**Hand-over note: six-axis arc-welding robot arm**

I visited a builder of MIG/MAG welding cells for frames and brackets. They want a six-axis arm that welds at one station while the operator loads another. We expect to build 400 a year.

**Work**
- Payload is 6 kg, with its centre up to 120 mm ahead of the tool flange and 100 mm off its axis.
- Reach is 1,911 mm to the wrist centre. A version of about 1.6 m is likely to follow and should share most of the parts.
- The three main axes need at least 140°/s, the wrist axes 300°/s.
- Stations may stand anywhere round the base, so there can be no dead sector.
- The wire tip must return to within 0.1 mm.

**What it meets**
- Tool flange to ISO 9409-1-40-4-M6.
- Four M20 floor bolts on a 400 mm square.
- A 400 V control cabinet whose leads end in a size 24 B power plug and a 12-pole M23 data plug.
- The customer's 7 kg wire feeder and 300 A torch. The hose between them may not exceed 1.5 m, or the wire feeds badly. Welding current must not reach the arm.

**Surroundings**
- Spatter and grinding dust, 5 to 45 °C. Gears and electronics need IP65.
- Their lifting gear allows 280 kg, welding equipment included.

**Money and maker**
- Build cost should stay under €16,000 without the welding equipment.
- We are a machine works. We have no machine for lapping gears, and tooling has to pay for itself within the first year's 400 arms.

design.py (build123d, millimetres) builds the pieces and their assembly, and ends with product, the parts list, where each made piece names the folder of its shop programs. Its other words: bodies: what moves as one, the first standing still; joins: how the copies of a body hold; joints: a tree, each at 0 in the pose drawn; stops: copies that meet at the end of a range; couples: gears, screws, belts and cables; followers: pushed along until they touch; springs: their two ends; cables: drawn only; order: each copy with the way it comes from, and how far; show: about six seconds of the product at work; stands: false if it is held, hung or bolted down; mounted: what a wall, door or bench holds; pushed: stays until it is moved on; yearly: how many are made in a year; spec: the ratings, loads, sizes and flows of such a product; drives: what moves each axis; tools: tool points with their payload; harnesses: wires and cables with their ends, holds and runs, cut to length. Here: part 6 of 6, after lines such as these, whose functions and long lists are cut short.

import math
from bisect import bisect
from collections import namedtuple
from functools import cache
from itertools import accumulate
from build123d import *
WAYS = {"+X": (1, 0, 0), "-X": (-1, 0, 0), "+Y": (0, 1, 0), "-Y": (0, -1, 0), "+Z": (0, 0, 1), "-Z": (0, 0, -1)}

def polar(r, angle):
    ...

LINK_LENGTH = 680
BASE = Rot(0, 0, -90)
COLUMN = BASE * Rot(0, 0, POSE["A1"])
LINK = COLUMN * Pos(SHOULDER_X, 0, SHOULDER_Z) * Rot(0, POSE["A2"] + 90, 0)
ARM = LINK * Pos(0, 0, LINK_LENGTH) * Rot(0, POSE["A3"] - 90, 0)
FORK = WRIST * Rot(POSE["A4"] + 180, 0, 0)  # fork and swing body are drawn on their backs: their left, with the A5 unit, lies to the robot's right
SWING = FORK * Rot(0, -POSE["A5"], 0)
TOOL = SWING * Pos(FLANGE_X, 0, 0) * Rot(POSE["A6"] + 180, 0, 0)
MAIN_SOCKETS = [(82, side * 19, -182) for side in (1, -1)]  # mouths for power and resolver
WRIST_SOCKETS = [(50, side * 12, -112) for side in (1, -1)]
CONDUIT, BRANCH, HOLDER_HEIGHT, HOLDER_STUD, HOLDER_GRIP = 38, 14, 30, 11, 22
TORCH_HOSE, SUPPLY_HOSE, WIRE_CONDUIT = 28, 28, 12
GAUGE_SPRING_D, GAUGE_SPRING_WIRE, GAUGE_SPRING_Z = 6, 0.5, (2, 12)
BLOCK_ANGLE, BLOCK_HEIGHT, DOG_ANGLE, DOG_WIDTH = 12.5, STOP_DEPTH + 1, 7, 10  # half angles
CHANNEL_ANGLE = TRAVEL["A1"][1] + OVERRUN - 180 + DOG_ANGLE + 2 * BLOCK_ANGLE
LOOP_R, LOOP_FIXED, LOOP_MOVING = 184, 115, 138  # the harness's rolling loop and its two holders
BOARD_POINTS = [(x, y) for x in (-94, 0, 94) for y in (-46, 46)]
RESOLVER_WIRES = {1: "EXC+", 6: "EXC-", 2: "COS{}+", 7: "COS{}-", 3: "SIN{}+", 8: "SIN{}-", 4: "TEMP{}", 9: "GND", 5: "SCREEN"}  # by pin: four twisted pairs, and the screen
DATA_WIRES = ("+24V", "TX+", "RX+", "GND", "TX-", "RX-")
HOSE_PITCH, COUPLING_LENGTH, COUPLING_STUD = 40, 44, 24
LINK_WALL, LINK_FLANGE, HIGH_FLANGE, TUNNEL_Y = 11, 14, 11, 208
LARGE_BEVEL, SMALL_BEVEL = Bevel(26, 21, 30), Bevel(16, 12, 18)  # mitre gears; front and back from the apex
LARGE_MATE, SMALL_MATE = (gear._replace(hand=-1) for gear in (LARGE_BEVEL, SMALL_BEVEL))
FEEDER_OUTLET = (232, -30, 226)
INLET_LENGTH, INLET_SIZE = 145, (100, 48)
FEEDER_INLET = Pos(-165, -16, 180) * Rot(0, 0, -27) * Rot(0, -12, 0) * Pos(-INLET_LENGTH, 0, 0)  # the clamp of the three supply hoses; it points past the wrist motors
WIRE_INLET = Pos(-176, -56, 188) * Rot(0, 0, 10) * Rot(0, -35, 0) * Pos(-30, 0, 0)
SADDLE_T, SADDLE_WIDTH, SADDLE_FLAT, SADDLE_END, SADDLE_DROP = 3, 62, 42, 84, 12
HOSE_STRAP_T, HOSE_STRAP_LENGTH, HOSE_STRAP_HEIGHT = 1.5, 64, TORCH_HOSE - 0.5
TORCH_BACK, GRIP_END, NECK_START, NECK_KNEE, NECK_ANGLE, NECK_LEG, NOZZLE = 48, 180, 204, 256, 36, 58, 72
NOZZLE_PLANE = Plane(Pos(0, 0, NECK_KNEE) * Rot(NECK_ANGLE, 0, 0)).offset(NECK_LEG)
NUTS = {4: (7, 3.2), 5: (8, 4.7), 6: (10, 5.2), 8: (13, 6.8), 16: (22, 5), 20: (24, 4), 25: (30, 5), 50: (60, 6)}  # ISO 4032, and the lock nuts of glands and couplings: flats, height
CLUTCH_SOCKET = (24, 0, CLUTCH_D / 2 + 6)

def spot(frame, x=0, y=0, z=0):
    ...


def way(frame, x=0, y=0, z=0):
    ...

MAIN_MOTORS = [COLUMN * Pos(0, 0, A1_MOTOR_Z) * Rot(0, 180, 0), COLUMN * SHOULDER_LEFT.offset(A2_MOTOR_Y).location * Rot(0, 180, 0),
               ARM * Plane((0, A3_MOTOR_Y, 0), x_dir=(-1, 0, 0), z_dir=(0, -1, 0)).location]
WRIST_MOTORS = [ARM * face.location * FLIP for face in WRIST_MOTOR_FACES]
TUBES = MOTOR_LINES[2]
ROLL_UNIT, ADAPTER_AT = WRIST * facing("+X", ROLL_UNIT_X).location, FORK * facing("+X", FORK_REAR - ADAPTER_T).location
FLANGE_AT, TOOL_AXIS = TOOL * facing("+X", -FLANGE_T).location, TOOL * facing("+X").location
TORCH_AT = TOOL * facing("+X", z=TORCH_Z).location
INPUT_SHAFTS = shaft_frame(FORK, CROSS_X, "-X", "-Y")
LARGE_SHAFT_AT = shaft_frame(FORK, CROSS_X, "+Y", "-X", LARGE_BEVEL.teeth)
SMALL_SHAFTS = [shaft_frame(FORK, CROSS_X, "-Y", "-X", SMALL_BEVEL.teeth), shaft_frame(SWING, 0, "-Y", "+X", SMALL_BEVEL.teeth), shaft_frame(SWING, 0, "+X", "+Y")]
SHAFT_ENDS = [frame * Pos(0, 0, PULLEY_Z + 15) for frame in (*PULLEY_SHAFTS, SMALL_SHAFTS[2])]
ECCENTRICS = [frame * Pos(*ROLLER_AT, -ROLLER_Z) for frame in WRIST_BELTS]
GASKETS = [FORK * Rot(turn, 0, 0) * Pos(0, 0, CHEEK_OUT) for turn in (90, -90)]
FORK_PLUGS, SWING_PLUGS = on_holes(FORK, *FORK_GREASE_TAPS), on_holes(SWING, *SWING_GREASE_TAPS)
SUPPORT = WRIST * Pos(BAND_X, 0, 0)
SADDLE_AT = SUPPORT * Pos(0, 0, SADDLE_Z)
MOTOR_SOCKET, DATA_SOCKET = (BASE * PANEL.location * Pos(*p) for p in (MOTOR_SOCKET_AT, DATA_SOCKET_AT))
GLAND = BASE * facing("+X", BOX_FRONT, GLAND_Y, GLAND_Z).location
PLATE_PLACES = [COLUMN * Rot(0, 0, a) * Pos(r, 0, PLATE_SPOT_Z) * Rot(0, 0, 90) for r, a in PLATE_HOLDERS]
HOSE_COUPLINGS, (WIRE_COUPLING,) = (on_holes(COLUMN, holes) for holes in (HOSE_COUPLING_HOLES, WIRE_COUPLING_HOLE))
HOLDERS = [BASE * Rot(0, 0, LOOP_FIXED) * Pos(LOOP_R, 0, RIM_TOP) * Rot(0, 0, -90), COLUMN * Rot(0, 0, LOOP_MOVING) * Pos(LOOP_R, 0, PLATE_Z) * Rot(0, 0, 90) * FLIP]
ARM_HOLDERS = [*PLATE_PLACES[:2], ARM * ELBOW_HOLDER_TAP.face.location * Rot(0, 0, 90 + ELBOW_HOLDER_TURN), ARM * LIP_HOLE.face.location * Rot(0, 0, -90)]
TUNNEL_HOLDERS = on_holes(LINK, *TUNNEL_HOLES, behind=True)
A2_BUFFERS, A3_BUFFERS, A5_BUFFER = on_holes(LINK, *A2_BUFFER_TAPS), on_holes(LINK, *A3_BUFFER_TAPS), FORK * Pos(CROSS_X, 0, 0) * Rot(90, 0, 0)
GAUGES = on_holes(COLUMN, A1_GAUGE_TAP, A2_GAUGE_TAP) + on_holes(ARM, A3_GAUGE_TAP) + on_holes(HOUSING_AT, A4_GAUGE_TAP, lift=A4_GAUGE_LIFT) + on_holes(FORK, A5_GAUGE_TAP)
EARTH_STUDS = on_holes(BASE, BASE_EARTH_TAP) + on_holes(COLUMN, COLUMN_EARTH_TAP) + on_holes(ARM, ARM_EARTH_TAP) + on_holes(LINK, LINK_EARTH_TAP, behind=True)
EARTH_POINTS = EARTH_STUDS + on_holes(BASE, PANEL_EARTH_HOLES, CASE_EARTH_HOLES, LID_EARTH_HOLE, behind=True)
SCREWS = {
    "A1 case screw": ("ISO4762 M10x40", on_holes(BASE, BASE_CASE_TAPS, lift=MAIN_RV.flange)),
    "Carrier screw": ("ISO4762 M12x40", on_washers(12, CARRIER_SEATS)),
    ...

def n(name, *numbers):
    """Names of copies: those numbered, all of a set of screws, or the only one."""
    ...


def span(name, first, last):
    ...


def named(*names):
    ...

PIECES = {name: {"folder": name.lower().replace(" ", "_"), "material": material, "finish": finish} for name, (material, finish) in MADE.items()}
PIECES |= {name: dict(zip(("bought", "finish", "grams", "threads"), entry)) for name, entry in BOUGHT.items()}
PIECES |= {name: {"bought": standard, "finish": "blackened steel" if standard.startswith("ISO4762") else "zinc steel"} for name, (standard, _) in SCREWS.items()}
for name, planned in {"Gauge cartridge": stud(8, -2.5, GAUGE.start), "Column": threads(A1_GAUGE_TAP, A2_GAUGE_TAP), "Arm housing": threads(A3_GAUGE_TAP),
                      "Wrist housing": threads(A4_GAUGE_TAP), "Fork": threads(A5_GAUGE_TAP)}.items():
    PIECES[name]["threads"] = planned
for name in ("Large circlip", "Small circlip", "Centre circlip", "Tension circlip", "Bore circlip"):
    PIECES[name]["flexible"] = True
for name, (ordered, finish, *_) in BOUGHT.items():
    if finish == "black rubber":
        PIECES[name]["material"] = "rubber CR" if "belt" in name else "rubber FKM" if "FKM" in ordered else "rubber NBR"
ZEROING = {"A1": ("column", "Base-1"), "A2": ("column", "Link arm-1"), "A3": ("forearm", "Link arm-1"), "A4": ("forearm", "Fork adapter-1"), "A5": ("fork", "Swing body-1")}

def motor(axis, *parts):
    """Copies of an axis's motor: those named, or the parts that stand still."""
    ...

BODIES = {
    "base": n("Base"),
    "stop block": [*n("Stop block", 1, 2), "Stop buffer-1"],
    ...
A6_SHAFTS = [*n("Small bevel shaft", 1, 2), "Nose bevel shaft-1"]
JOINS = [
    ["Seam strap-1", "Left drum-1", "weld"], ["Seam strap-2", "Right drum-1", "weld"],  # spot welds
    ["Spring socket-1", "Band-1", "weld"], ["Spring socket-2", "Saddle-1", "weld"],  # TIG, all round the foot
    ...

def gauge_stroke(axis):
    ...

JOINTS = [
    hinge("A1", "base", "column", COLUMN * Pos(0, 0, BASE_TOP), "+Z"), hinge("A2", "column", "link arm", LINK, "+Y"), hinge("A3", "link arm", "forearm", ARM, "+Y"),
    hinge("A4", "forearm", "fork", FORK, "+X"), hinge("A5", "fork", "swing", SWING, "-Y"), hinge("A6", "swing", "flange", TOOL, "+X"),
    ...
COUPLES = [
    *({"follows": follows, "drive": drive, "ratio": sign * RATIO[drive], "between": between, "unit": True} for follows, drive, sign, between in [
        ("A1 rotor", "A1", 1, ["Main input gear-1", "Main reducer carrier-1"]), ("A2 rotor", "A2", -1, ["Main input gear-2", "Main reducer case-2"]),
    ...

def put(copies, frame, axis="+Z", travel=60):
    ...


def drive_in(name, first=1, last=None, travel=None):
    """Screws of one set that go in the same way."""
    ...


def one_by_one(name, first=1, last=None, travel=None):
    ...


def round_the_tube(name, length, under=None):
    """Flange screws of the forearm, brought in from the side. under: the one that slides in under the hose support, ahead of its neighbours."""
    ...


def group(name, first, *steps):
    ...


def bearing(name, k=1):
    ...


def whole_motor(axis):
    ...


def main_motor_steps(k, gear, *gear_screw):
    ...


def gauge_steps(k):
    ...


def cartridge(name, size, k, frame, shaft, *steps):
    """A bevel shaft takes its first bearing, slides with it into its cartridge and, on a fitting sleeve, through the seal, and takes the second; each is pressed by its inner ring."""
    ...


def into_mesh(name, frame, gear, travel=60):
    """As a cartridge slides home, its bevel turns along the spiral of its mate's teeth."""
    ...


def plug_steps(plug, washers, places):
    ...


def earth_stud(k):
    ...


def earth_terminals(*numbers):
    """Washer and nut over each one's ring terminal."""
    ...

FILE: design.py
def set_screw_steps(k):
    """A tube pulley's two: one through the belt window, and one from the open rear."""
    return [drive_in("Tube set screw", k, k, 50), {"put": n("Tube set screw", k + 1), "path": [[18 * v for v in way(ARM, z=1)], [80 * v for v in way(ARM, x=-1)]]}]


def pulley_steps(k):
    return [put(f"Wrist pulley-{k}", SHAFT_ENDS[k - 1]), put(f"End washer-{k}", SHAFT_ENDS[k - 1]), drive_in("Shaft end screw", k, k)]

WRIST_ORDER = [
    group("centre shaft", "Centre shaft-1", put("Input bevel-1", INPUT_SHAFTS, "-Z")),
    *cartridge("input cartridge", "Large", 1, INPUT_SHAFTS, "Hollow bevel shaft-1", put("Centre shaft seal-1", INPUT_SHAFTS, "-Z"), put(bearing("Centre", 1), INPUT_SHAFTS, "-Z"), put(bearing("Centre", 2), INPUT_SHAFTS),
               put("@centre shaft", INPUT_SHAFTS, "-Z", 230), put("Centre circlip-1", INPUT_SHAFTS), put("Drive pin-1", INPUT_SHAFTS, "+X")),
    *cartridge("A5 cartridge", "Large", 2, LARGE_SHAFT_AT, "Large bevel shaft-1", put("Pulley key-4", LARGE_SHAFT_AT, "+X")),
    *(step for k, frame in enumerate(SMALL_SHAFTS, 1) for step in cartridge(f"A6 cartridge {k}", "Small", k, frame, A6_SHAFTS[k - 1], put(f"Pulley key-{k}", frame, "+X"))),
    group("swing body", "Swing body-1", put(bearing("Swing"), FORK, "-Y"), put("Swing shaft seal-1", FORK, "-Y"), put("Swing O-ring-1", FORK, "+Y"),
          *plug_steps("Small grease plug", n("Sealing washer", 2, 3), SWING_PLUGS)),
    group("tool flange", "Tool flange-1", put("Dowel-3", FLANGE_AT)),
    group("twist unit", named("Twist unit case", "Twist unit output"), put("Dowel-4", FLANGE_AT), put("Twist wave generator-1", SWING, "-X")),  # its wave generator comes loose in the box
    group("roll unit", named("Roll unit case", "Roll unit output", "Roll wave generator"), put("Fork adapter-1", ADAPTER_AT), drive_in("Roll output screw"), put(bearing("Adapter"), ADAPTER_AT)),
    group("band", "Band-1", put("Spring socket-1", SUPPORT)), group("wrist housing", "Wrist housing-1", put("Roll seal-1", SUPPORT, "+X"), put("@band", SUPPORT, "+X")),
    group("wrist", "Fork-1", put("Wrist buffer-1", FORK, "+X", 20), drive_in("Small buffer screw", 3, 3, 30), *plug_steps("Large grease plug", n("Large sealing washer", 1, 2), FORK_PLUGS),
          put("@input cartridge", FORK, "-X", 100), drive_in("Cartridge screw", 1, 4), into_mesh("@A5 cartridge", LARGE_SHAFT_AT, LARGE_BEVEL), drive_in("Cartridge screw", 5, 8),
          into_mesh("@A6 cartridge 1", SMALL_SHAFTS[0], SMALL_BEVEL), drive_in("Cartridge screw", 9, 12),
          put("@swing body", SWING, "+X", 120), put(named("Bend unit case", "Bend unit output", "Bend wave generator"), FORK, "+Y"), drive_in("Flat unit screw", 1, 12), drive_in("Swing screw", travel=130),
          put("@A6 cartridge 2", FORK, "-Y"), drive_in("Cartridge screw", 13, 16), into_mesh("@A6 cartridge 3", SMALL_SHAFTS[2], SMALL_MATE, 100), drive_in("Cartridge screw", 17, 20),
          put("@twist unit", SWING, "+X"), drive_in("Flat unit screw", 13, 24), put("End washer-5", SWING, "+X"), drive_in("Shaft end screw", 5, 5),
          put("@tool flange", FLANGE_AT), drive_in("Flange screw"), *gauge_steps(5),
          put("@roll unit", FORK, "-X", 200), drive_in("Fork screw"), put("Tube key-1", INPUT_SHAFTS, "+X"), put("@wrist housing", FORK, "-X", 200), drive_in("Roll case screw")),
]
ORDER = [
    {"put": n("Base")}, drive_in("Large oil plug", 1, 1), put("Conduit holder-1", BASE), *earth_stud(1),
    group("sliding stop", "Stop buffer-1", put("Stop block-1", BASE, "+Y"), put("Stop block-2", BASE, "-Y")), put("@sliding stop", BASE),
    group("A1 reducer", ["Main reducer case-1", "Main reducer carrier-1", *n("Main reducer bearing", 1, 2)], put("Main reducer O-ring-1", BASE, "-Z")),
    put("@A1 reducer", BASE, "+Z", 120), drive_in("A1 case screw"),
    group("column", "Column-1", put(["Stop dog-1", "Conduit holder-2", "Carrier O-ring-1"], COLUMN, "-Z"), drive_in("Dog screw", travel=40), put("Carrier O-ring-2", LINK, "-Y", 200)),
    put("@column", COLUMN, "+Z", 100), put(span("Carrier washer", 1, 8), COLUMN, "+Z", 20), drive_in("Carrier screw", 1, 8), *main_motor_steps(1, "Main input gear-1", drive_in("Main gear screw", 1, 1)),
    put([*n("Arm holder", 1, 2), *n("Cable holder", 1, 2)], COLUMN, "+Z", 20), drive_in("Large oil plug", 2, 2), put("Eyebolt plug-1", COLUMN, "+Z", 20), *earth_stud(2), *gauge_steps(1),
    # both reducers are screwed to the link arm on the bench, from its two sides
    group("A2 reducer", ["Main reducer case-2", "Main reducer carrier-2", *n("Main reducer bearing", 3, 4)], put("Main reducer O-ring-2", LINK, "-Y")),
    group("A3 reducer", ["Elbow reducer case-1", "Elbow reducer carrier-1", *n("Elbow reducer bearing", 1, 2)], put("Elbow reducer O-ring-1", LINK, "-Y")),
    group("link arm", "Link arm-1", *earth_stud(4), {"put": n("Tunnel holder", 1, 2), "path": [[28 * v for v in way(LINK, y=1)], [150 * v for v in way(LINK, x=1)]]}, drive_in("Tunnel screw"),
          *(put(f"{part}-{k}", frame) for k, frame in enumerate(A2_BUFFERS, 1) for part in ("Buffer", "Buffer washer")), *one_by_one("Buffer screw", travel=60),
          *(put(f"Elbow buffer-{k}", frame) for k, frame in enumerate(A3_BUFFERS, 1)), *one_by_one("Small buffer screw", 1, 2, 40), *one_by_one("Small oil plug", 1, 4),
          put("@A2 reducer", LINK, "+Y"), drive_in("Shoulder screw"), drive_in("Shoulder back screw"), put("@A3 reducer", LINK, "+Y"), drive_in("Elbow screw"), drive_in("Elbow back screw")),
    put("@link arm", LINK, "-Y", 200), put(span("Carrier washer", 9, 16), LINK, "+Y"), drive_in("Carrier screw", 9, 16), *main_motor_steps(2, "Main input gear-2", drive_in("Main gear screw", 2, 2)),
    drive_in("Motor side screw"), *gauge_steps(2),
    group("outer tube", "Outer tube-1", put("Tube sleeve-1", ARM, "+X"), put(bearing("Sleeve"), ARM, "+X"), put(bearing("Middle tube", 2), ARM, "+X"), put("Extension tube-1", ARM, "+X")),
    group("arm housing", "Arm housing-1", put(named("Elbow shaft seal", "Elbow carrier O-ring"), ARM, "-Y", 80), put(n("Dowel", 1, 2), ARM, "-X"), put(["Bearing plate-1", "Dowel-5"], ARM, "+X"),
          put("Plate O-ring-1", ARM, "+X"), *earth_stud(3)),
    put("@arm housing", ARM, "+Y", 100), drive_in("Elbow carrier screw"), *gauge_steps(3),
    *main_motor_steps(3, "Elbow input gear-1", put("Sealing washer-1", MAIN_MOTORS[2]), drive_in("Elbow gear screw")),
    put("@outer tube", ARM, "+X", 560), put(bearing("Outer tube"), ARM, "-X", 80), put(n("End washer", 6, 7), ARM, "-X", 80), drive_in("Retainer screw"),
    put("Outer pulley-1", ARM, "-X", 80), *set_screw_steps(1),
    put("Extension-1", ARM, "+X", 340), *round_the_tube("Extension screw", 25), put("Dowel-6", ARM, "+X"),
    # The wrist meets only the outer tube, which stands in two bearings. The other two tubes follow from behind, one at a time, and each is turned until its slot finds its key.
    *WRIST_ORDER, put("@wrist", ARM, "+X", 120), *round_the_tube("Wrist screw", 20, "Wrist screw-14"), *gauge_steps(4),
    group("middle tube", "Middle tube-1", put(bearing("Middle tube"), ARM, "-X"), put("Tube O-ring-1", ARM, "+X", 300)), put("@middle tube", ARM, "-X", 880), put("Bore circlip-1", ARM, "-X"),
    put("Middle pulley-1", ARM, "-X"), *set_screw_steps(3),
    {"put": ["Arm belt-1"], "in_place": "wound"}, {"put": ["Arm belt-2"], "in_place": "wound"},
    *(group(f"jack {k}", f"Jack screw-{k}", put(f"Jack nut-{k}", frame, "-Z")) for k, frame in enumerate(SCREWS["Jack screw"][1], 1)),
    put("Motor plate-1", ARM, "-X"), drive_in("Motor plate screw"), put(n("Wrist motor O-ring", 1, 2), ARM, "-X", 20), put("@jack 1", ARM, "+Z", 15), put("@jack 2", ARM, "-Z", 15),
    *(group(f"A{k + 3} motor", whole_motor(f"A{k + 3}"), put(f"{length} motor pulley-1", ARM, "+X"), drive_in("Pulley set screw", k, k)) for k, length in ((1, "Long"), (2, "Short"))),
    *(group(f"steady {k}", f"Steady bush-{k}", put(bearing("Steady", k), ARM, "-X"), put(f"Steady O-ring-{k}", ARM, "+X")) for k in (1, 2)),
    group("inner tube", "Inner tube-1", put("@steady 1", ARM, "+X", 540), put("@steady 2", ARM, "+X", 240), put("Coupling-1", ARM, "-X"), put("Coupling pin-1", TUBES, "+Y"),
          put(whole_motor("A6"), ARM, "-X"), drive_in("Tube set screw", 5)),
    put("@A4 motor", ARM, "-X", 90), put("@A5 motor", ARM, "-X", 90), put("@inner tube", ARM, "-X", 1000), put(span("Wrist motor washer", 1, 12), ARM, "-X", 200), drive_in("Wrist motor screw", travel=200),
    put("Belt gasket-1", ARM, "+Y", 15), put("Belt cover-1", ARM, "+Y", 15), drive_in("Belt cover screw"),
    *(step for k in (1, 3) for step in (*pulley_steps(k), put(f"Wrist belt-{(k + 1) // 2}", SHAFT_ENDS[k]), *pulley_steps(k + 1))),
    *(step for k, frame in enumerate(ECCENTRICS, 1) for step in (
        group(f"tensioner {k}", f"Eccentric-{k}", put(bearing("Tension", k), frame), put(f"Tension circlip-{k}", frame)), put(f"@tensioner {k}", frame), drive_in("Eccentric screw", k, k))),
    put("Small cover gasket-1", GASKETS[0]), put("Small side cover-1", GASKETS[0]), drive_in("Cover screw", 1, 6),
    put("Cover gasket-1", GASKETS[1]), put("Side cover-1", GASKETS[1]), drive_in("Cover screw", 7, 12),
    group("feeder bracket", "Feeder bracket-1", put(span("Insulator", 1, 4), ARM), put(span("Insulator nut", 1, 4), ARM, "-Z"), put("Arm holder-4", ARM, "+Y", 20), put("Holder nut-1", ARM, "-Y", 20)),
    put("Arm holder-3", ARM, "+Z", 20), put("@feeder bracket", ARM), drive_in("Bracket screw"),
    group("box", "Box frame-1", put(span("Clinch nut", 1, 10), BASE, "+X", 10), put(span("Clinch nut", 11, 20), BASE, "-Z", 10), put("Box front-1", BASE, "+X", 180),
          put("Conduit gland-1", BASE, "+X"), put("Gland nut-1", BASE, "-X", 20), put("Panel gasket-1", BASE, "-X"), put("Lid gasket-1", BASE),
          drive_in("Earth screw", 6, 7), put(n("Earth nut", 19, 21), BASE, "-X", 20)),
    {"put": ["@box"], "path": [[0, 0, 20], spot(BASE, x=-200)]}, drive_in("Box screw", travel=300),
    group("connector panel", "Connector panel-1", put(span("Standoff", 1, len(BOARD_POINTS)), BASE, "-X"), put("Resolver board-1", BASE, "+X", 30), drive_in("Board screw"),
          put(named("Motor socket", "Data socket"), BASE, "-X"), drive_in("Socket screw"), drive_in("Earth screw", 1, 5),
          put(["Data socket nut-1", *n("Earth nut", 9, 11, 13, 15, 17), *span("Socket nut", 1, 4)], BASE, "+X", 20), *earth_terminals(5, 6, 7, 8, 9)),
    # The panel is wired while it lies on the floor behind the box; the harness's service loop is coiled into the box as it closes.
    *earth_terminals(1, 2, 3, 4, 10, 11), put("@connector panel", BASE, "-X"), drive_in("Panel screw"),
    put("Slot cover-1", COLUMN, "-X", 100), drive_in("Slot cover screw"),
    group("supply bracket", "Supply bracket-1", put([*n("Hose coupling", 1, 2, 3), "Wire coupling-1"], WIRE_COUPLING), put([*n("Hose coupling nut", 1, 2, 3), "Wire coupling nut-1"], WIRE_COUPLING, "-Z", 25)),
    put("@supply bracket", COLUMN, "+Y"), drive_in("Supply screw"),
    group("left drum", "Left drum-1", put("Seam strap-1", BASE, "-X")), group("right drum", "Right drum-1", put("Seam strap-2", BASE, "+X")),
    put("@left drum", BASE, "+Y", 300), put("@right drum", BASE, "-Y", 300), *one_by_one("Drum screw"),
    put(span("Seam washer", 1, 3), BASE, "+X"), drive_in("Seam screw", 1, 3), put(span("Seam washer", 4, 6), BASE, "-X", 10), drive_in("Seam screw", 4, 6),
    group("box lid", "Box lid-1", drive_in("Earth screw", 8, 8), put("Earth nut-23", BASE, "-Z", 20), *earth_terminals(12)), put("@box lid", BASE, "+Z", 20), drive_in("Lid screw"),
    {"put": ["Jacket-1"], "in_place": "wound"}, *one_by_one("Jacket stud"),
    put(named("Feeder chassis", "Feeder door", "Feeder hood"), ARM), drive_in("Feeder screw", travel=220), put("Feeder air coupling-1", ARM, "+X", 160),
    drive_in("Feeder cover screw", 1, 2, 60), drive_in("Feeder cover screw", 3, 4, 60), *one_by_one("Feeder case screw"),
    group("saddle", "Saddle-1", put("Spring socket-2", SUPPORT, "-Z")),
    put("Support spring-1", SUPPORT), put("@saddle", SUPPORT), *one_by_one("Spring set screw"), drive_in("Band screw"), put("Band nut-1", SUPPORT, "-Z", 20),
    put("Insulating flange-1", TOOL_AXIS), put(span("Tool washer", 1, 4), TOOL_AXIS), drive_in("Tool screw"),
    group("clutch", "Collision clutch-1", put(n("Dowel", 7, 8), TOOL_AXIS, "-Z"), put(n("Dowel", 9, 10), TOOL_AXIS)), put("@clutch", TOOL_AXIS), drive_in("Clutch screw"),
    put("Torch holder-1", TOOL_AXIS), drive_in("Holder screw", travel=120), put("Torch grip-1", TOOL_AXIS, "-Z", 56), drive_in("Clamp screw"),
    put("Torch neck-1", TOOL_AXIS), put("Contact tip-1", TORCH_AT * NOZZLE_PLANE.location), put("Gas nozzle-1", TORCH_AT * NOZZLE_PLANE.location, "+Z", 90),
    put("Hose strap-1", SUPPORT), drive_in("Strap screw"), put(n("Strap nut", 1, 2), SUPPORT, "-Z", 70),
]


# ---------------------------------------------------------------- wiring
def through(frame, *points):
    return [spot(frame, *p) for p in points]


def about_the_axis(frame, *points):
    return [spot(frame, *polar(LOOP_R, angle), z) for angle, z in points]


def held(copy, frame, height=HOLDER_HEIGHT):
    return {"by": copy, "at": spot(frame, z=height), "along": way(frame, x=1)}


def breakout(frame, at, along):
    return {"at": spot(frame, *at), "along": way(frame, *along)}


def end(copy, by, frame, at, out, **more):
    return {"on": copy, "by": by, "at": spot(frame, *at), "out": way(frame, *WAYS[out]), **more}


def earth_ring(k, out):
    copy = f"Earth stud-{k}" if k <= len(EARTH_STUDS) else f"Earth screw-{k - len(EARTH_STUDS)}"
    return end(copy, "ring M6", EARTH_POINTS[k - 1], (0, 0, NUTS[6][1]), out, row=way(EARTH_POINTS[k - 1], z=1))


def earth_wires(mm2, *points):
    """Each has a terminal of its own at both ends."""
    return [["PE", f"PE_{point}.1", f"{point}.1", f"{mm2} mm2 flex green-yellow"] for point in points]


def run(cover, *via):
    return {"via": list(via), "cover": cover}


AXES = range(1, 7)
MOTOR_WIRES = (("U{}", "black"), ("V{}", "brown"), ("W{}", "grey"), ("PE", "green-yellow"), ("BRAKE{}", "red 0.25 mm2"), ("BRAKE0V", "blue 0.25 mm2"), ("SCREEN", "clear"))
# Their pins in the usual servo plugs: M23 has its leading earth contact in place 2, and leaves C and D free
POWER_PINS = {"M23": ("1", "4", "3", "2", "A", "B", "shell"), "M17": ("1", "2", "3", "PE", "4", "5", "shell")}
MOTOR_CABLES = {1: (0.75, 7.5, 5, 0.8), 2: (1.5, 9, 6.8, 0.8), 3: (0.75, 7.5, 5, 0.8), **dict.fromkeys((4, 5, 6), (0.34, 6.4, 2, 0.32))}  # mm2, diameter, amps of motor and brake
BONDED = {"column": (2, "-X"), "forearm": (3, "+X"), "link": (4, "+Y")}  # earth point, and the way its wire leaves
COLOURS = ("white", "brown", "green", "yellow", "grey", "pink", "blue", "red", "clear")
ARM_ENDS = {name: earth_ring(*point) for name, point in BONDED.items()} | {f"PE_{name}": earth_ring(k, "-Y") for k, name in enumerate(BONDED, 6)}
for k, frame in zip(AXES, MAIN_MOTORS + WRIST_MOTORS):
    (copy,), (plug, poles, sockets, out) = motor(f"A{k}", "motor"), ("M23", 8, MAIN_SOCKETS, "+X") if k < 4 else ("M17", 7, WRIST_SOCKETS, "+Z")
    ARM_ENDS |= {f"XM{k}": end(copy, f"{plug} {poles}", frame, sockets[0], out, keyed="numbered sleeve"), f"XP{k}": end(copy, f"{plug} 12", frame, sockets[1], out, keyed="numbered sleeve"),
                 f"X30_{k}": end("Motor socket-1", "ferrule", MOTOR_SOCKET, (17.5 * (k - 3.5), 0, -8), "-Z", row=[0, 0, 1], pitch=5),
                 f"J{k}": {"board": "Resolver board-1", "ref": f"J{k}", "keyed": "numbered sleeve"}}
ARM_HOLDS = {
    "gland": {"by": "Conduit gland-1", "at": spot(GLAND, z=2), "along": way(GLAND, z=1)},
    **{f"h{k}": held(f"Conduit holder-{k}", HOLDERS[k - 1]) for k in (1, 2)},
    **{f"h{k + 2}": held(f"Arm holder-{k}", frame) for k, frame in enumerate(ARM_HOLDERS[:4], 1)},
    **{f"t{k}": held(f"Tunnel holder-{k}", TUNNEL_HOLDERS[k - 1]) for k in (1, 2)},
    **{f"c{k}": held(f"Cable holder-{k}", PLATE_PLACES[k + 1] * Rot(0, 0, 180)) for k in (1, 2)},
    "y0": breakout(BASE, (-275, 20, 108), (1, -1, -0.2)), "y1": breakout(COLUMN, (-200, -72, 585), (-0.2, 1, 0.15)), "y3": breakout(ARM, (-170, 130, 95), (-1, 0.2, -0.5)), "y4": breakout(ARM, (-75, 112, 110), (-1, -0.2, -0.6)),
}
SERVICE_LOOP = [(-262, -30, 95), (-312, -68, 74), (-362, -20, 54), (-358, 55, 52), (-310, 90, 66)]  # in the box: it lets the wired panel come 250 off
ARM_RUNS = [
    *([f"X30_{k}", length, "y0"] for k, length in zip(AXES, (125, 130, 130, 140, 150, 165))),
    *([f"J{k}", length, "y0"] for k, length in zip(AXES, (165, 155, 145, 135, 140, 145))),
    run("ties", "y0", 450, *through(BASE, *SERVICE_LOOP), "gland"),
    run("conduit 29", "gland", 174, "h1", 1125, *about_the_axis(BASE, (90, 70), (65, 70), (40, 80), (15, 125), (2, 220), (15, 315), (40, 360), (70, 365), (100, 365), (130, 365), (160, 365)), "h2"),
    run("conduit 29", "h2", 290, *about_the_axis(COLUMN, (160, 372), (180, 402), (200, 434)), "h3", 135, "h4", 612, *through(COLUMN, (110, -208, 500), (215, -212, 620)), spot(LINK, -6, -TUNNEL_Y, 60), "t1", 252, "t2",
        745, spot(LINK, 0, -TUNNEL_Y - 14, LINK_LENGTH - 30), *through(ARM, (70, -245, 45), (210, -145, 60)), "h5", 222, *through(ARM, (120, 55, 76), (85, 110, 116)), "h6"),
    run("sleeve", "h2", 460, *through(COLUMN, (-176, 75, 378), (-194, 35, 420), (-185, -48, 464), (-165, -110, 478), (-172, -136, 535)), "y1"),
    *([f"PE_{name}", length, "y0"] for name, length in zip(BONDED, (155, 170, 185))), ["c2", 110, "column"], ["y4", 85, "forearm"], ["t1", 105, "link"],
    ["y1", 120, "XM1"], ["y1", 90, "XP1"],
    run("sleeve", "y1", 385, *through(COLUMN, (-212, 20, 560), (-140, 135, 480)), "c1", 96, "c2"),
    ["c2", 290, spot(COLUMN, 200, 190, 450), "XM2"], ["c2", 265, spot(COLUMN, 200, 190, 450), "XP2"],
    run("sleeve", "h6", 225, "y3"), ["y3", 260, spot(ARM, -240, 190, 45), "XM3"], ["y3", 250, spot(ARM, -240, 190, 30), "XP3"],
    run("sleeve", "h6", 125, "y4"),
    *(["y4", length + more, *through(ARM, *points), f"{plug}{k}"] for k, length, points in ((4, 175, []), (5, 315, [(-125, 95, 0), (-150, 75, -90)]), (6, 240, [(-140, 85, 20)]))
      for plug, more in (("XM", 0), ("XP", 10))),
]
SOCKET_EARTHS = [end("Motor socket-1", "ferrule", MOTOR_SOCKET, (x, 12, -8), "-Z") for x in (-51, 52)]
BOX_EARTHS = [
    ("panel", "Data socket nut-1", SOCKET_EARTHS[0], 90, [], earth_ring(5, "+Y")),
    ("base", "Box screw-1", SOCKET_EARTHS[1], 440, [(-320, 135, 130), (-315, 90, 205), (-315, 10, 200), (-318, -18, 110)], earth_ring(1, "-X")),
    ("case", "Box screw-1", earth_ring(9, "-Y"), 380, [(-375, -135, 235), (-315, -140, 272), (-258, -135, 235)], earth_ring(10, "+Y")),
    ("lid", "Box screw-1", earth_ring(11, "-Y"), 300, [(-275, 140, 160), (-300, 140, 220), (-310, 90, 268)], earth_ring(12, "+X")),
]
# The three supply hoses are tied into one bundle. It hangs behind the link arm, left of the forearm's sweep, and turns forward at the shoulder's height.
# The conduit through which the feeder draws the welding wire is tied to it at two places halfway down
SUPPLY_ENDS = {
    "feeder": end("Feeder chassis-1", "fitting", ARM * FEEDER_INLET, (0, 0, 0), "-X", row=way(ARM * FEEDER_INLET, y=1), pitch=SUPPLY_HOSE + 2),
    "column": end("Hose coupling-2", "fitting", HOSE_COUPLINGS[1], (0, 0, COUPLING_LENGTH), "+Z", row=way(COLUMN, y=1), pitch=HOSE_PITCH),
}
SUPPLY_WAY = [(-110, 100, 1540), (-330, 200, 1400), (-420, 250, 1130), (-400, 240, 800), (-220, 215, 650)]
WIRE_WAY = [("forearm", (25, -10, 1412), (-0.7, 0.35, -0.5)), ("forearm", (-310, 175, 1285), (-0.8, 0.45, -0.36)), ("forearm", (-545, 282, 1135), (-0.3, 0.1, -1)),
            ("column", (-539, 281, 890), (0.2, -0.15, -1)), ("column", (-550, 240, 790), (-0.2, -0.25, -1)), ("column", (-560, 205, 605), (0, -0.1, -1)),
            ("column", (-520, 175, 440), (0.5, 0, -1)), ("column", (-340, 230, 380), (1, 0.35, 0.4)), ("column", (-130, 275, 595), (0.7, 0, 0.7))]
WIRE_TIES, TIE_R = [("forearm", (-530, 308, 1135)), ("column", (-525, 307, 890))], 38
# The feeder's own leads, from its inlets to its motor, its gas valve and the torch's connector
FEEDER_LEADS = [
    ("Feed motor", 4, ((-132.5, -50, 268), "-X"), 268, [(-200, -50, 274), (-265, -32, 260), (-298, 0, 222)], (ARM * FEEDER_INLET, (12, -34, INLET_SIZE[1] / 2 + 4), "+Z")),
    ("Gas valve", 0.5, ((-136, -52, 222), "-X"), 272, [(-215, -56, 224), (-285, -52, 208), (-316, -38, 170)], (ARM * FEEDER_INLET, (12, -INLET_SIZE[0] / 2 - 4, 0), "-Y")),
    ("Torch control", 0.1, ((-110, 68, 297), "+Z"), 330, [(-35, 75, 336), (60, 70, 322), (135, 60, 285)], (ARM, (88, 55, 246), "+X")),
    ("Torch sensing", 0.1, ((96, -14, 160), "+X"), 160, [(170, -18, 150), (212, -26, 160)], (ARM, (214, -30, 207), "-Z")),
]
# The wrist's ranges are the bare arm's. With the torch fitted, its hose allows less
HOSE_HOLD = held("Hose strap-1", SADDLE_AT, SADDLE_T + HOSE_STRAP_HEIGHT / 2)
# Rails. All come from the cabinet, which is not drawn:
#   560 V link, from 3 x 400 V: six servo amplifiers feed XM1 and XM3 (5 A, 16 A peak), XM2 (6.8 A, 16 A peak) and XM4 to XM6 (2 A, 6 A peak) through the motor socket's six modules.
#   24 V brakes (0.8 A each on A1 to A3, 0.32 A on A4 to A6): one output of the amplifier each, in the motor's cable; without current they hold.
#   24 V, 0.3 A: through the data socket to the resolver board (J7), which makes 5 V and 3.3 V, and reads resolvers and thermistors (XP1 to XP6) at J1 to J6.
#   Stop buttons, door switches and the collision clutch lie in the cabinet's two-channel stop circuit, which opens the drives' contactors and drops the brakes.
#   The welding source feeds the wire feeder (42 V, 4 A) and the torch (300 A at 60 %, and gas) through the three supply hoses; the clutch's switch goes back the same way.
# Each cable's screen is listed as its last core. At the motor it goes to the plug's shell; in the box, to the clamp of its module, or through the board's earthed rim and standoffs to the panel.
HARNESSES = [
    {"name": "Arm", "after": "Box screw-1", "ends": ARM_ENDS, "holds": ARM_HOLDS, "runs": ARM_RUNS, "wires": earth_wires(1, *BONDED), "cables": [
        *({"kind": f"4x{mm2} + 2x0.25 screened robot cable 600 V", "d": d, "from": f"X30_{k}", "to": f"XM{k}",
           "cores": [[net.format(k), str(pin), POWER_PINS["M23" if k < 4 else "M17"][pin - 1], colour, amps]
                     for pin, ((net, colour), amps) in enumerate(zip(MOTOR_WIRES, (phase, phase, phase, 0, brake, brake, 0)), 1)]}
          for k, (mm2, d, phase, brake) in MOTOR_CABLES.items()),
        *({"kind": "4x2x0.09 screened twisted-pair robot cable", "d": 4.7, "from": f"J{k}", "to": f"XP{k}",
           "cores": [[net.format(k), str(pin), str(pin), colour, 0.03] for (pin, net), colour in zip(RESOLVER_WIRES.items(), COLOURS)]} for k in AXES)]},
    {"name": "Data", "after": "Data socket nut-1",
     "ends": {"J7": {"board": "Resolver board-1", "ref": "J7"}, "X31": end("Data socket-1", "solder", DATA_SOCKET, (0, 0, -10), "-Z", row=way(BASE, y=1), pitch=2.5)},
     "runs": [run("twisted", "J7", 125, spot(BASE, -355, -82, 115), "X31")],
     "wires": [[net, f"J7.{pin}", f"X31.{pin}", f"AWG24 {colour}", 0.3] for pin, (net, colour) in enumerate(zip(DATA_WIRES, COLOURS), 1)]},
    *({"name": f"Earth to {name}", "after": after, "ends": {f"PE_{name}": first, name: last}, "runs": [[f"PE_{name}", length, *through(BASE, *points), name]], "wires": earth_wires(2.5, name)}
      for name, after, first, length, points, last in BOX_EARTHS),
    *({"name": name, "ends": {"a": end("Feeder chassis-1", "lead", ARM, *first), "b": end("Feeder chassis-1", "lead", *last)},
       "runs": [["a", length, *through(ARM, *points), "b"]], "cables": [{"kind": "black control cable", "d": 7, "from": "a", "to": "b", "amps": amps}]}
      for name, amps, first, length, points, last in FEEDER_LEADS),
    {"name": "Supply", "ends": SUPPLY_ENDS, "runs": [run("ties", "feeder", 1850, *through(COLUMN, *SUPPLY_WAY), "column")],
     "cables": [{"kind": f"black hose pack with {inside}", "d": SUPPLY_HOSE, "from": "column", "to": "feeder"} for inside in ("the welding cable", "the gas and air lines", "the control cable")]},
    {"name": "Torch", "ends": {"feeder": end("Feeder chassis-1", "fitting", ARM, FEEDER_OUTLET, "+X"), "torch": end("Torch grip-1", "fitting", TORCH_AT, (0, 0, TORCH_BACK), "-Z")},
     "holds": {"h": HOSE_HOLD},
     "runs": [["feeder", 590, *through(ARM, (340, -30, 165), (437, -30, 129), (550, 0, 174), (682, 0, 234)), "h", 615, *through(ARM, (935, 15, 245), (1035, 55, 195), (1118, 70, 100), (1105, 60, 10)), "torch"]],
     "cables": [{"kind": "black MIG/MAG torch hose", "d": TORCH_HOSE, "from": "feeder", "to": "torch"}]},
    {"name": "Clutch", "ends": {"clutch": end("Collision clutch-1", "lead", TOOL, CLUTCH_SOCKET, "+Z"), "grip": end("Torch grip-1", "mould", TORCH_AT, (0, -24.5, 72), "-Z")},
     "runs": [["clutch", 63, "grip"]], "cables": [{"kind": "2x0.25 robot cable", "d": 4, "from": "clutch", "to": "grip", "amps": 0.1}]},
]

product = {
    "name": "Six-axis arc-welding robot, 6 kg, 1911 mm reach",
    "yearly": 400,
    "pieces": PIECES, "bodies": BODIES, "joins": JOINS, "joints": JOINTS, "couples": COUPLES,
    "followers": [{"joint": "sliding stop", "between": [f"Stop block-{k}", "Stop dog-1"], "pushed": True} for k in (1, 2)],
    # The axes' ranges are the controller's. Within 2 degrees beyond them, A1, A2, A3 and A5 run onto their buffers.
    "stops": [*({"joint": "sliding stop", "at": side * (CHANNEL_ANGLE - BLOCK_ANGLE), "between": [f"Stop block-{k}", "Base-1"]} for k, side in ((1, 1), (2, -1))),
              *({"joint": f"{axis} gauge", "at": at, "between": [f"Gauge pin-{k}", copy]} for k, (axis, (_, notched)) in enumerate(ZEROING.items(), 1)
                for at, copy in ((0, f"Gauge cap-{k}"), (gauge_stroke(axis), notched)))],
    "springs": [{"copy": f"Gauge spring-{k}", "from": [on, spot(frame, z=GAUGE_SPRING_Z[0])], "to": [f"{axis} gauge pin", spot(frame, z=GAUGE_SPRING_Z[1])]}
                for k, ((axis, (on, _)), frame) in enumerate(zip(ZEROING.items(), GAUGES), 1)],
    # A1 and A2 are rated at their motor's running torque, through a reducer that passes 80 % of it; the others at what their reducers bear
    "drives": [
        {"joint": "A1", "by": ["Main motor-1", "Main rotor-1"], "rated": 640, "peak": 2000, "speed": 156, "brake": True},
        {"joint": "A2", "by": ["Shoulder motor-1", "Shoulder rotor-1"], "rated": 900, "peak": 2000, "speed": 156, "brake": True},
        {"joint": "A3", "by": ["Main motor-2", "Main rotor-2"], "rated": 410, "peak": 1000, "speed": 156, "brake": True},
        {"joint": "A4", "by": ["Wrist motor-1", "Wrist rotor-1"], "rated": 44, "peak": 96, "speed": 343, "brake": True},
        {"joint": "A5", "by": ["Wrist motor-2", "Wrist rotor-2"], "rated": 24, "peak": 51, "speed": 362, "brake": True, "with": "A4"},
        {"joint": "A6", "by": ["Wrist motor-3", "Wrist rotor-3"], "rated": 17, "peak": 39, "speed": 659, "brake": True, "with": "A4"},  # it turns with A5 too
    ],
    "tools": [{"on": "Tool flange-1", "at": spot(TOOL), "payload_kg": 6}],  # its rated centre lies 120 ahead of the flange and 100 aside
    "harnesses": HARNESSES,
    # the welding wire's conduit, from the feeder's inlet along the supply bundle to its coupling, and the two ties round both
    "cables": [{"d": WIRE_CONDUIT, "finish": "#e6dca8 plastic", "through": [
        ["forearm", spot(ARM * WIRE_INLET), way(ARM * WIRE_INLET, x=-1)], *([body, spot(COLUMN, *at), way(COLUMN, *along)] for body, at, along in WIRE_WAY),
        ["column", spot(WIRE_COUPLING, z=COUPLING_LENGTH), way(WIRE_COUPLING, z=-1)]]},
        *({"d": 4, "finish": "black plastic", "through": [[body, spot(COLUMN * Pos(at), *polar(TIE_R, a)), way(COLUMN, *polar(1, a + 90))] for a in range(0, 361, 60)]} for body, at in WIRE_TIES)],
    "order": ORDER,
    "show": [
        {"move": {"A1": -25, "A2": 22, "A3": -8, "A5": -22, "A6": 30}, "seconds": 1},
        {"move": {"A1": -47, "A2": 14, "A3": 6, "A5": -28, "A6": 42}, "seconds": 1, "steady": True},
        {"move": {"A1": -69, "A2": 22, "A3": -8, "A5": -22, "A6": 54}, "seconds": 1, "steady": True},
        {"move": {"A2": 27, "A3": -18, "A4": 35, "A5": -8, "A6": 10}, "seconds": 0.8},
        {"move": {"A1": -190, "A2": -10, "A3": -15, "A4": 0, "A5": -30, "A6": 0}, "seconds": 1.4},
        {"move": {"A1": 0, "A2": 0, "A3": 0, "A5": 0}, "seconds": 2},
    ],
    "stands": False, "mounted": ["Base-1"],
    # 240 kg for the arm, and an estimated 13 kg of welding equipment
    "spec": {"grams": 253000, "volts": 400, "mates": [["Tool flange-1", "PCD 40"]]},
}
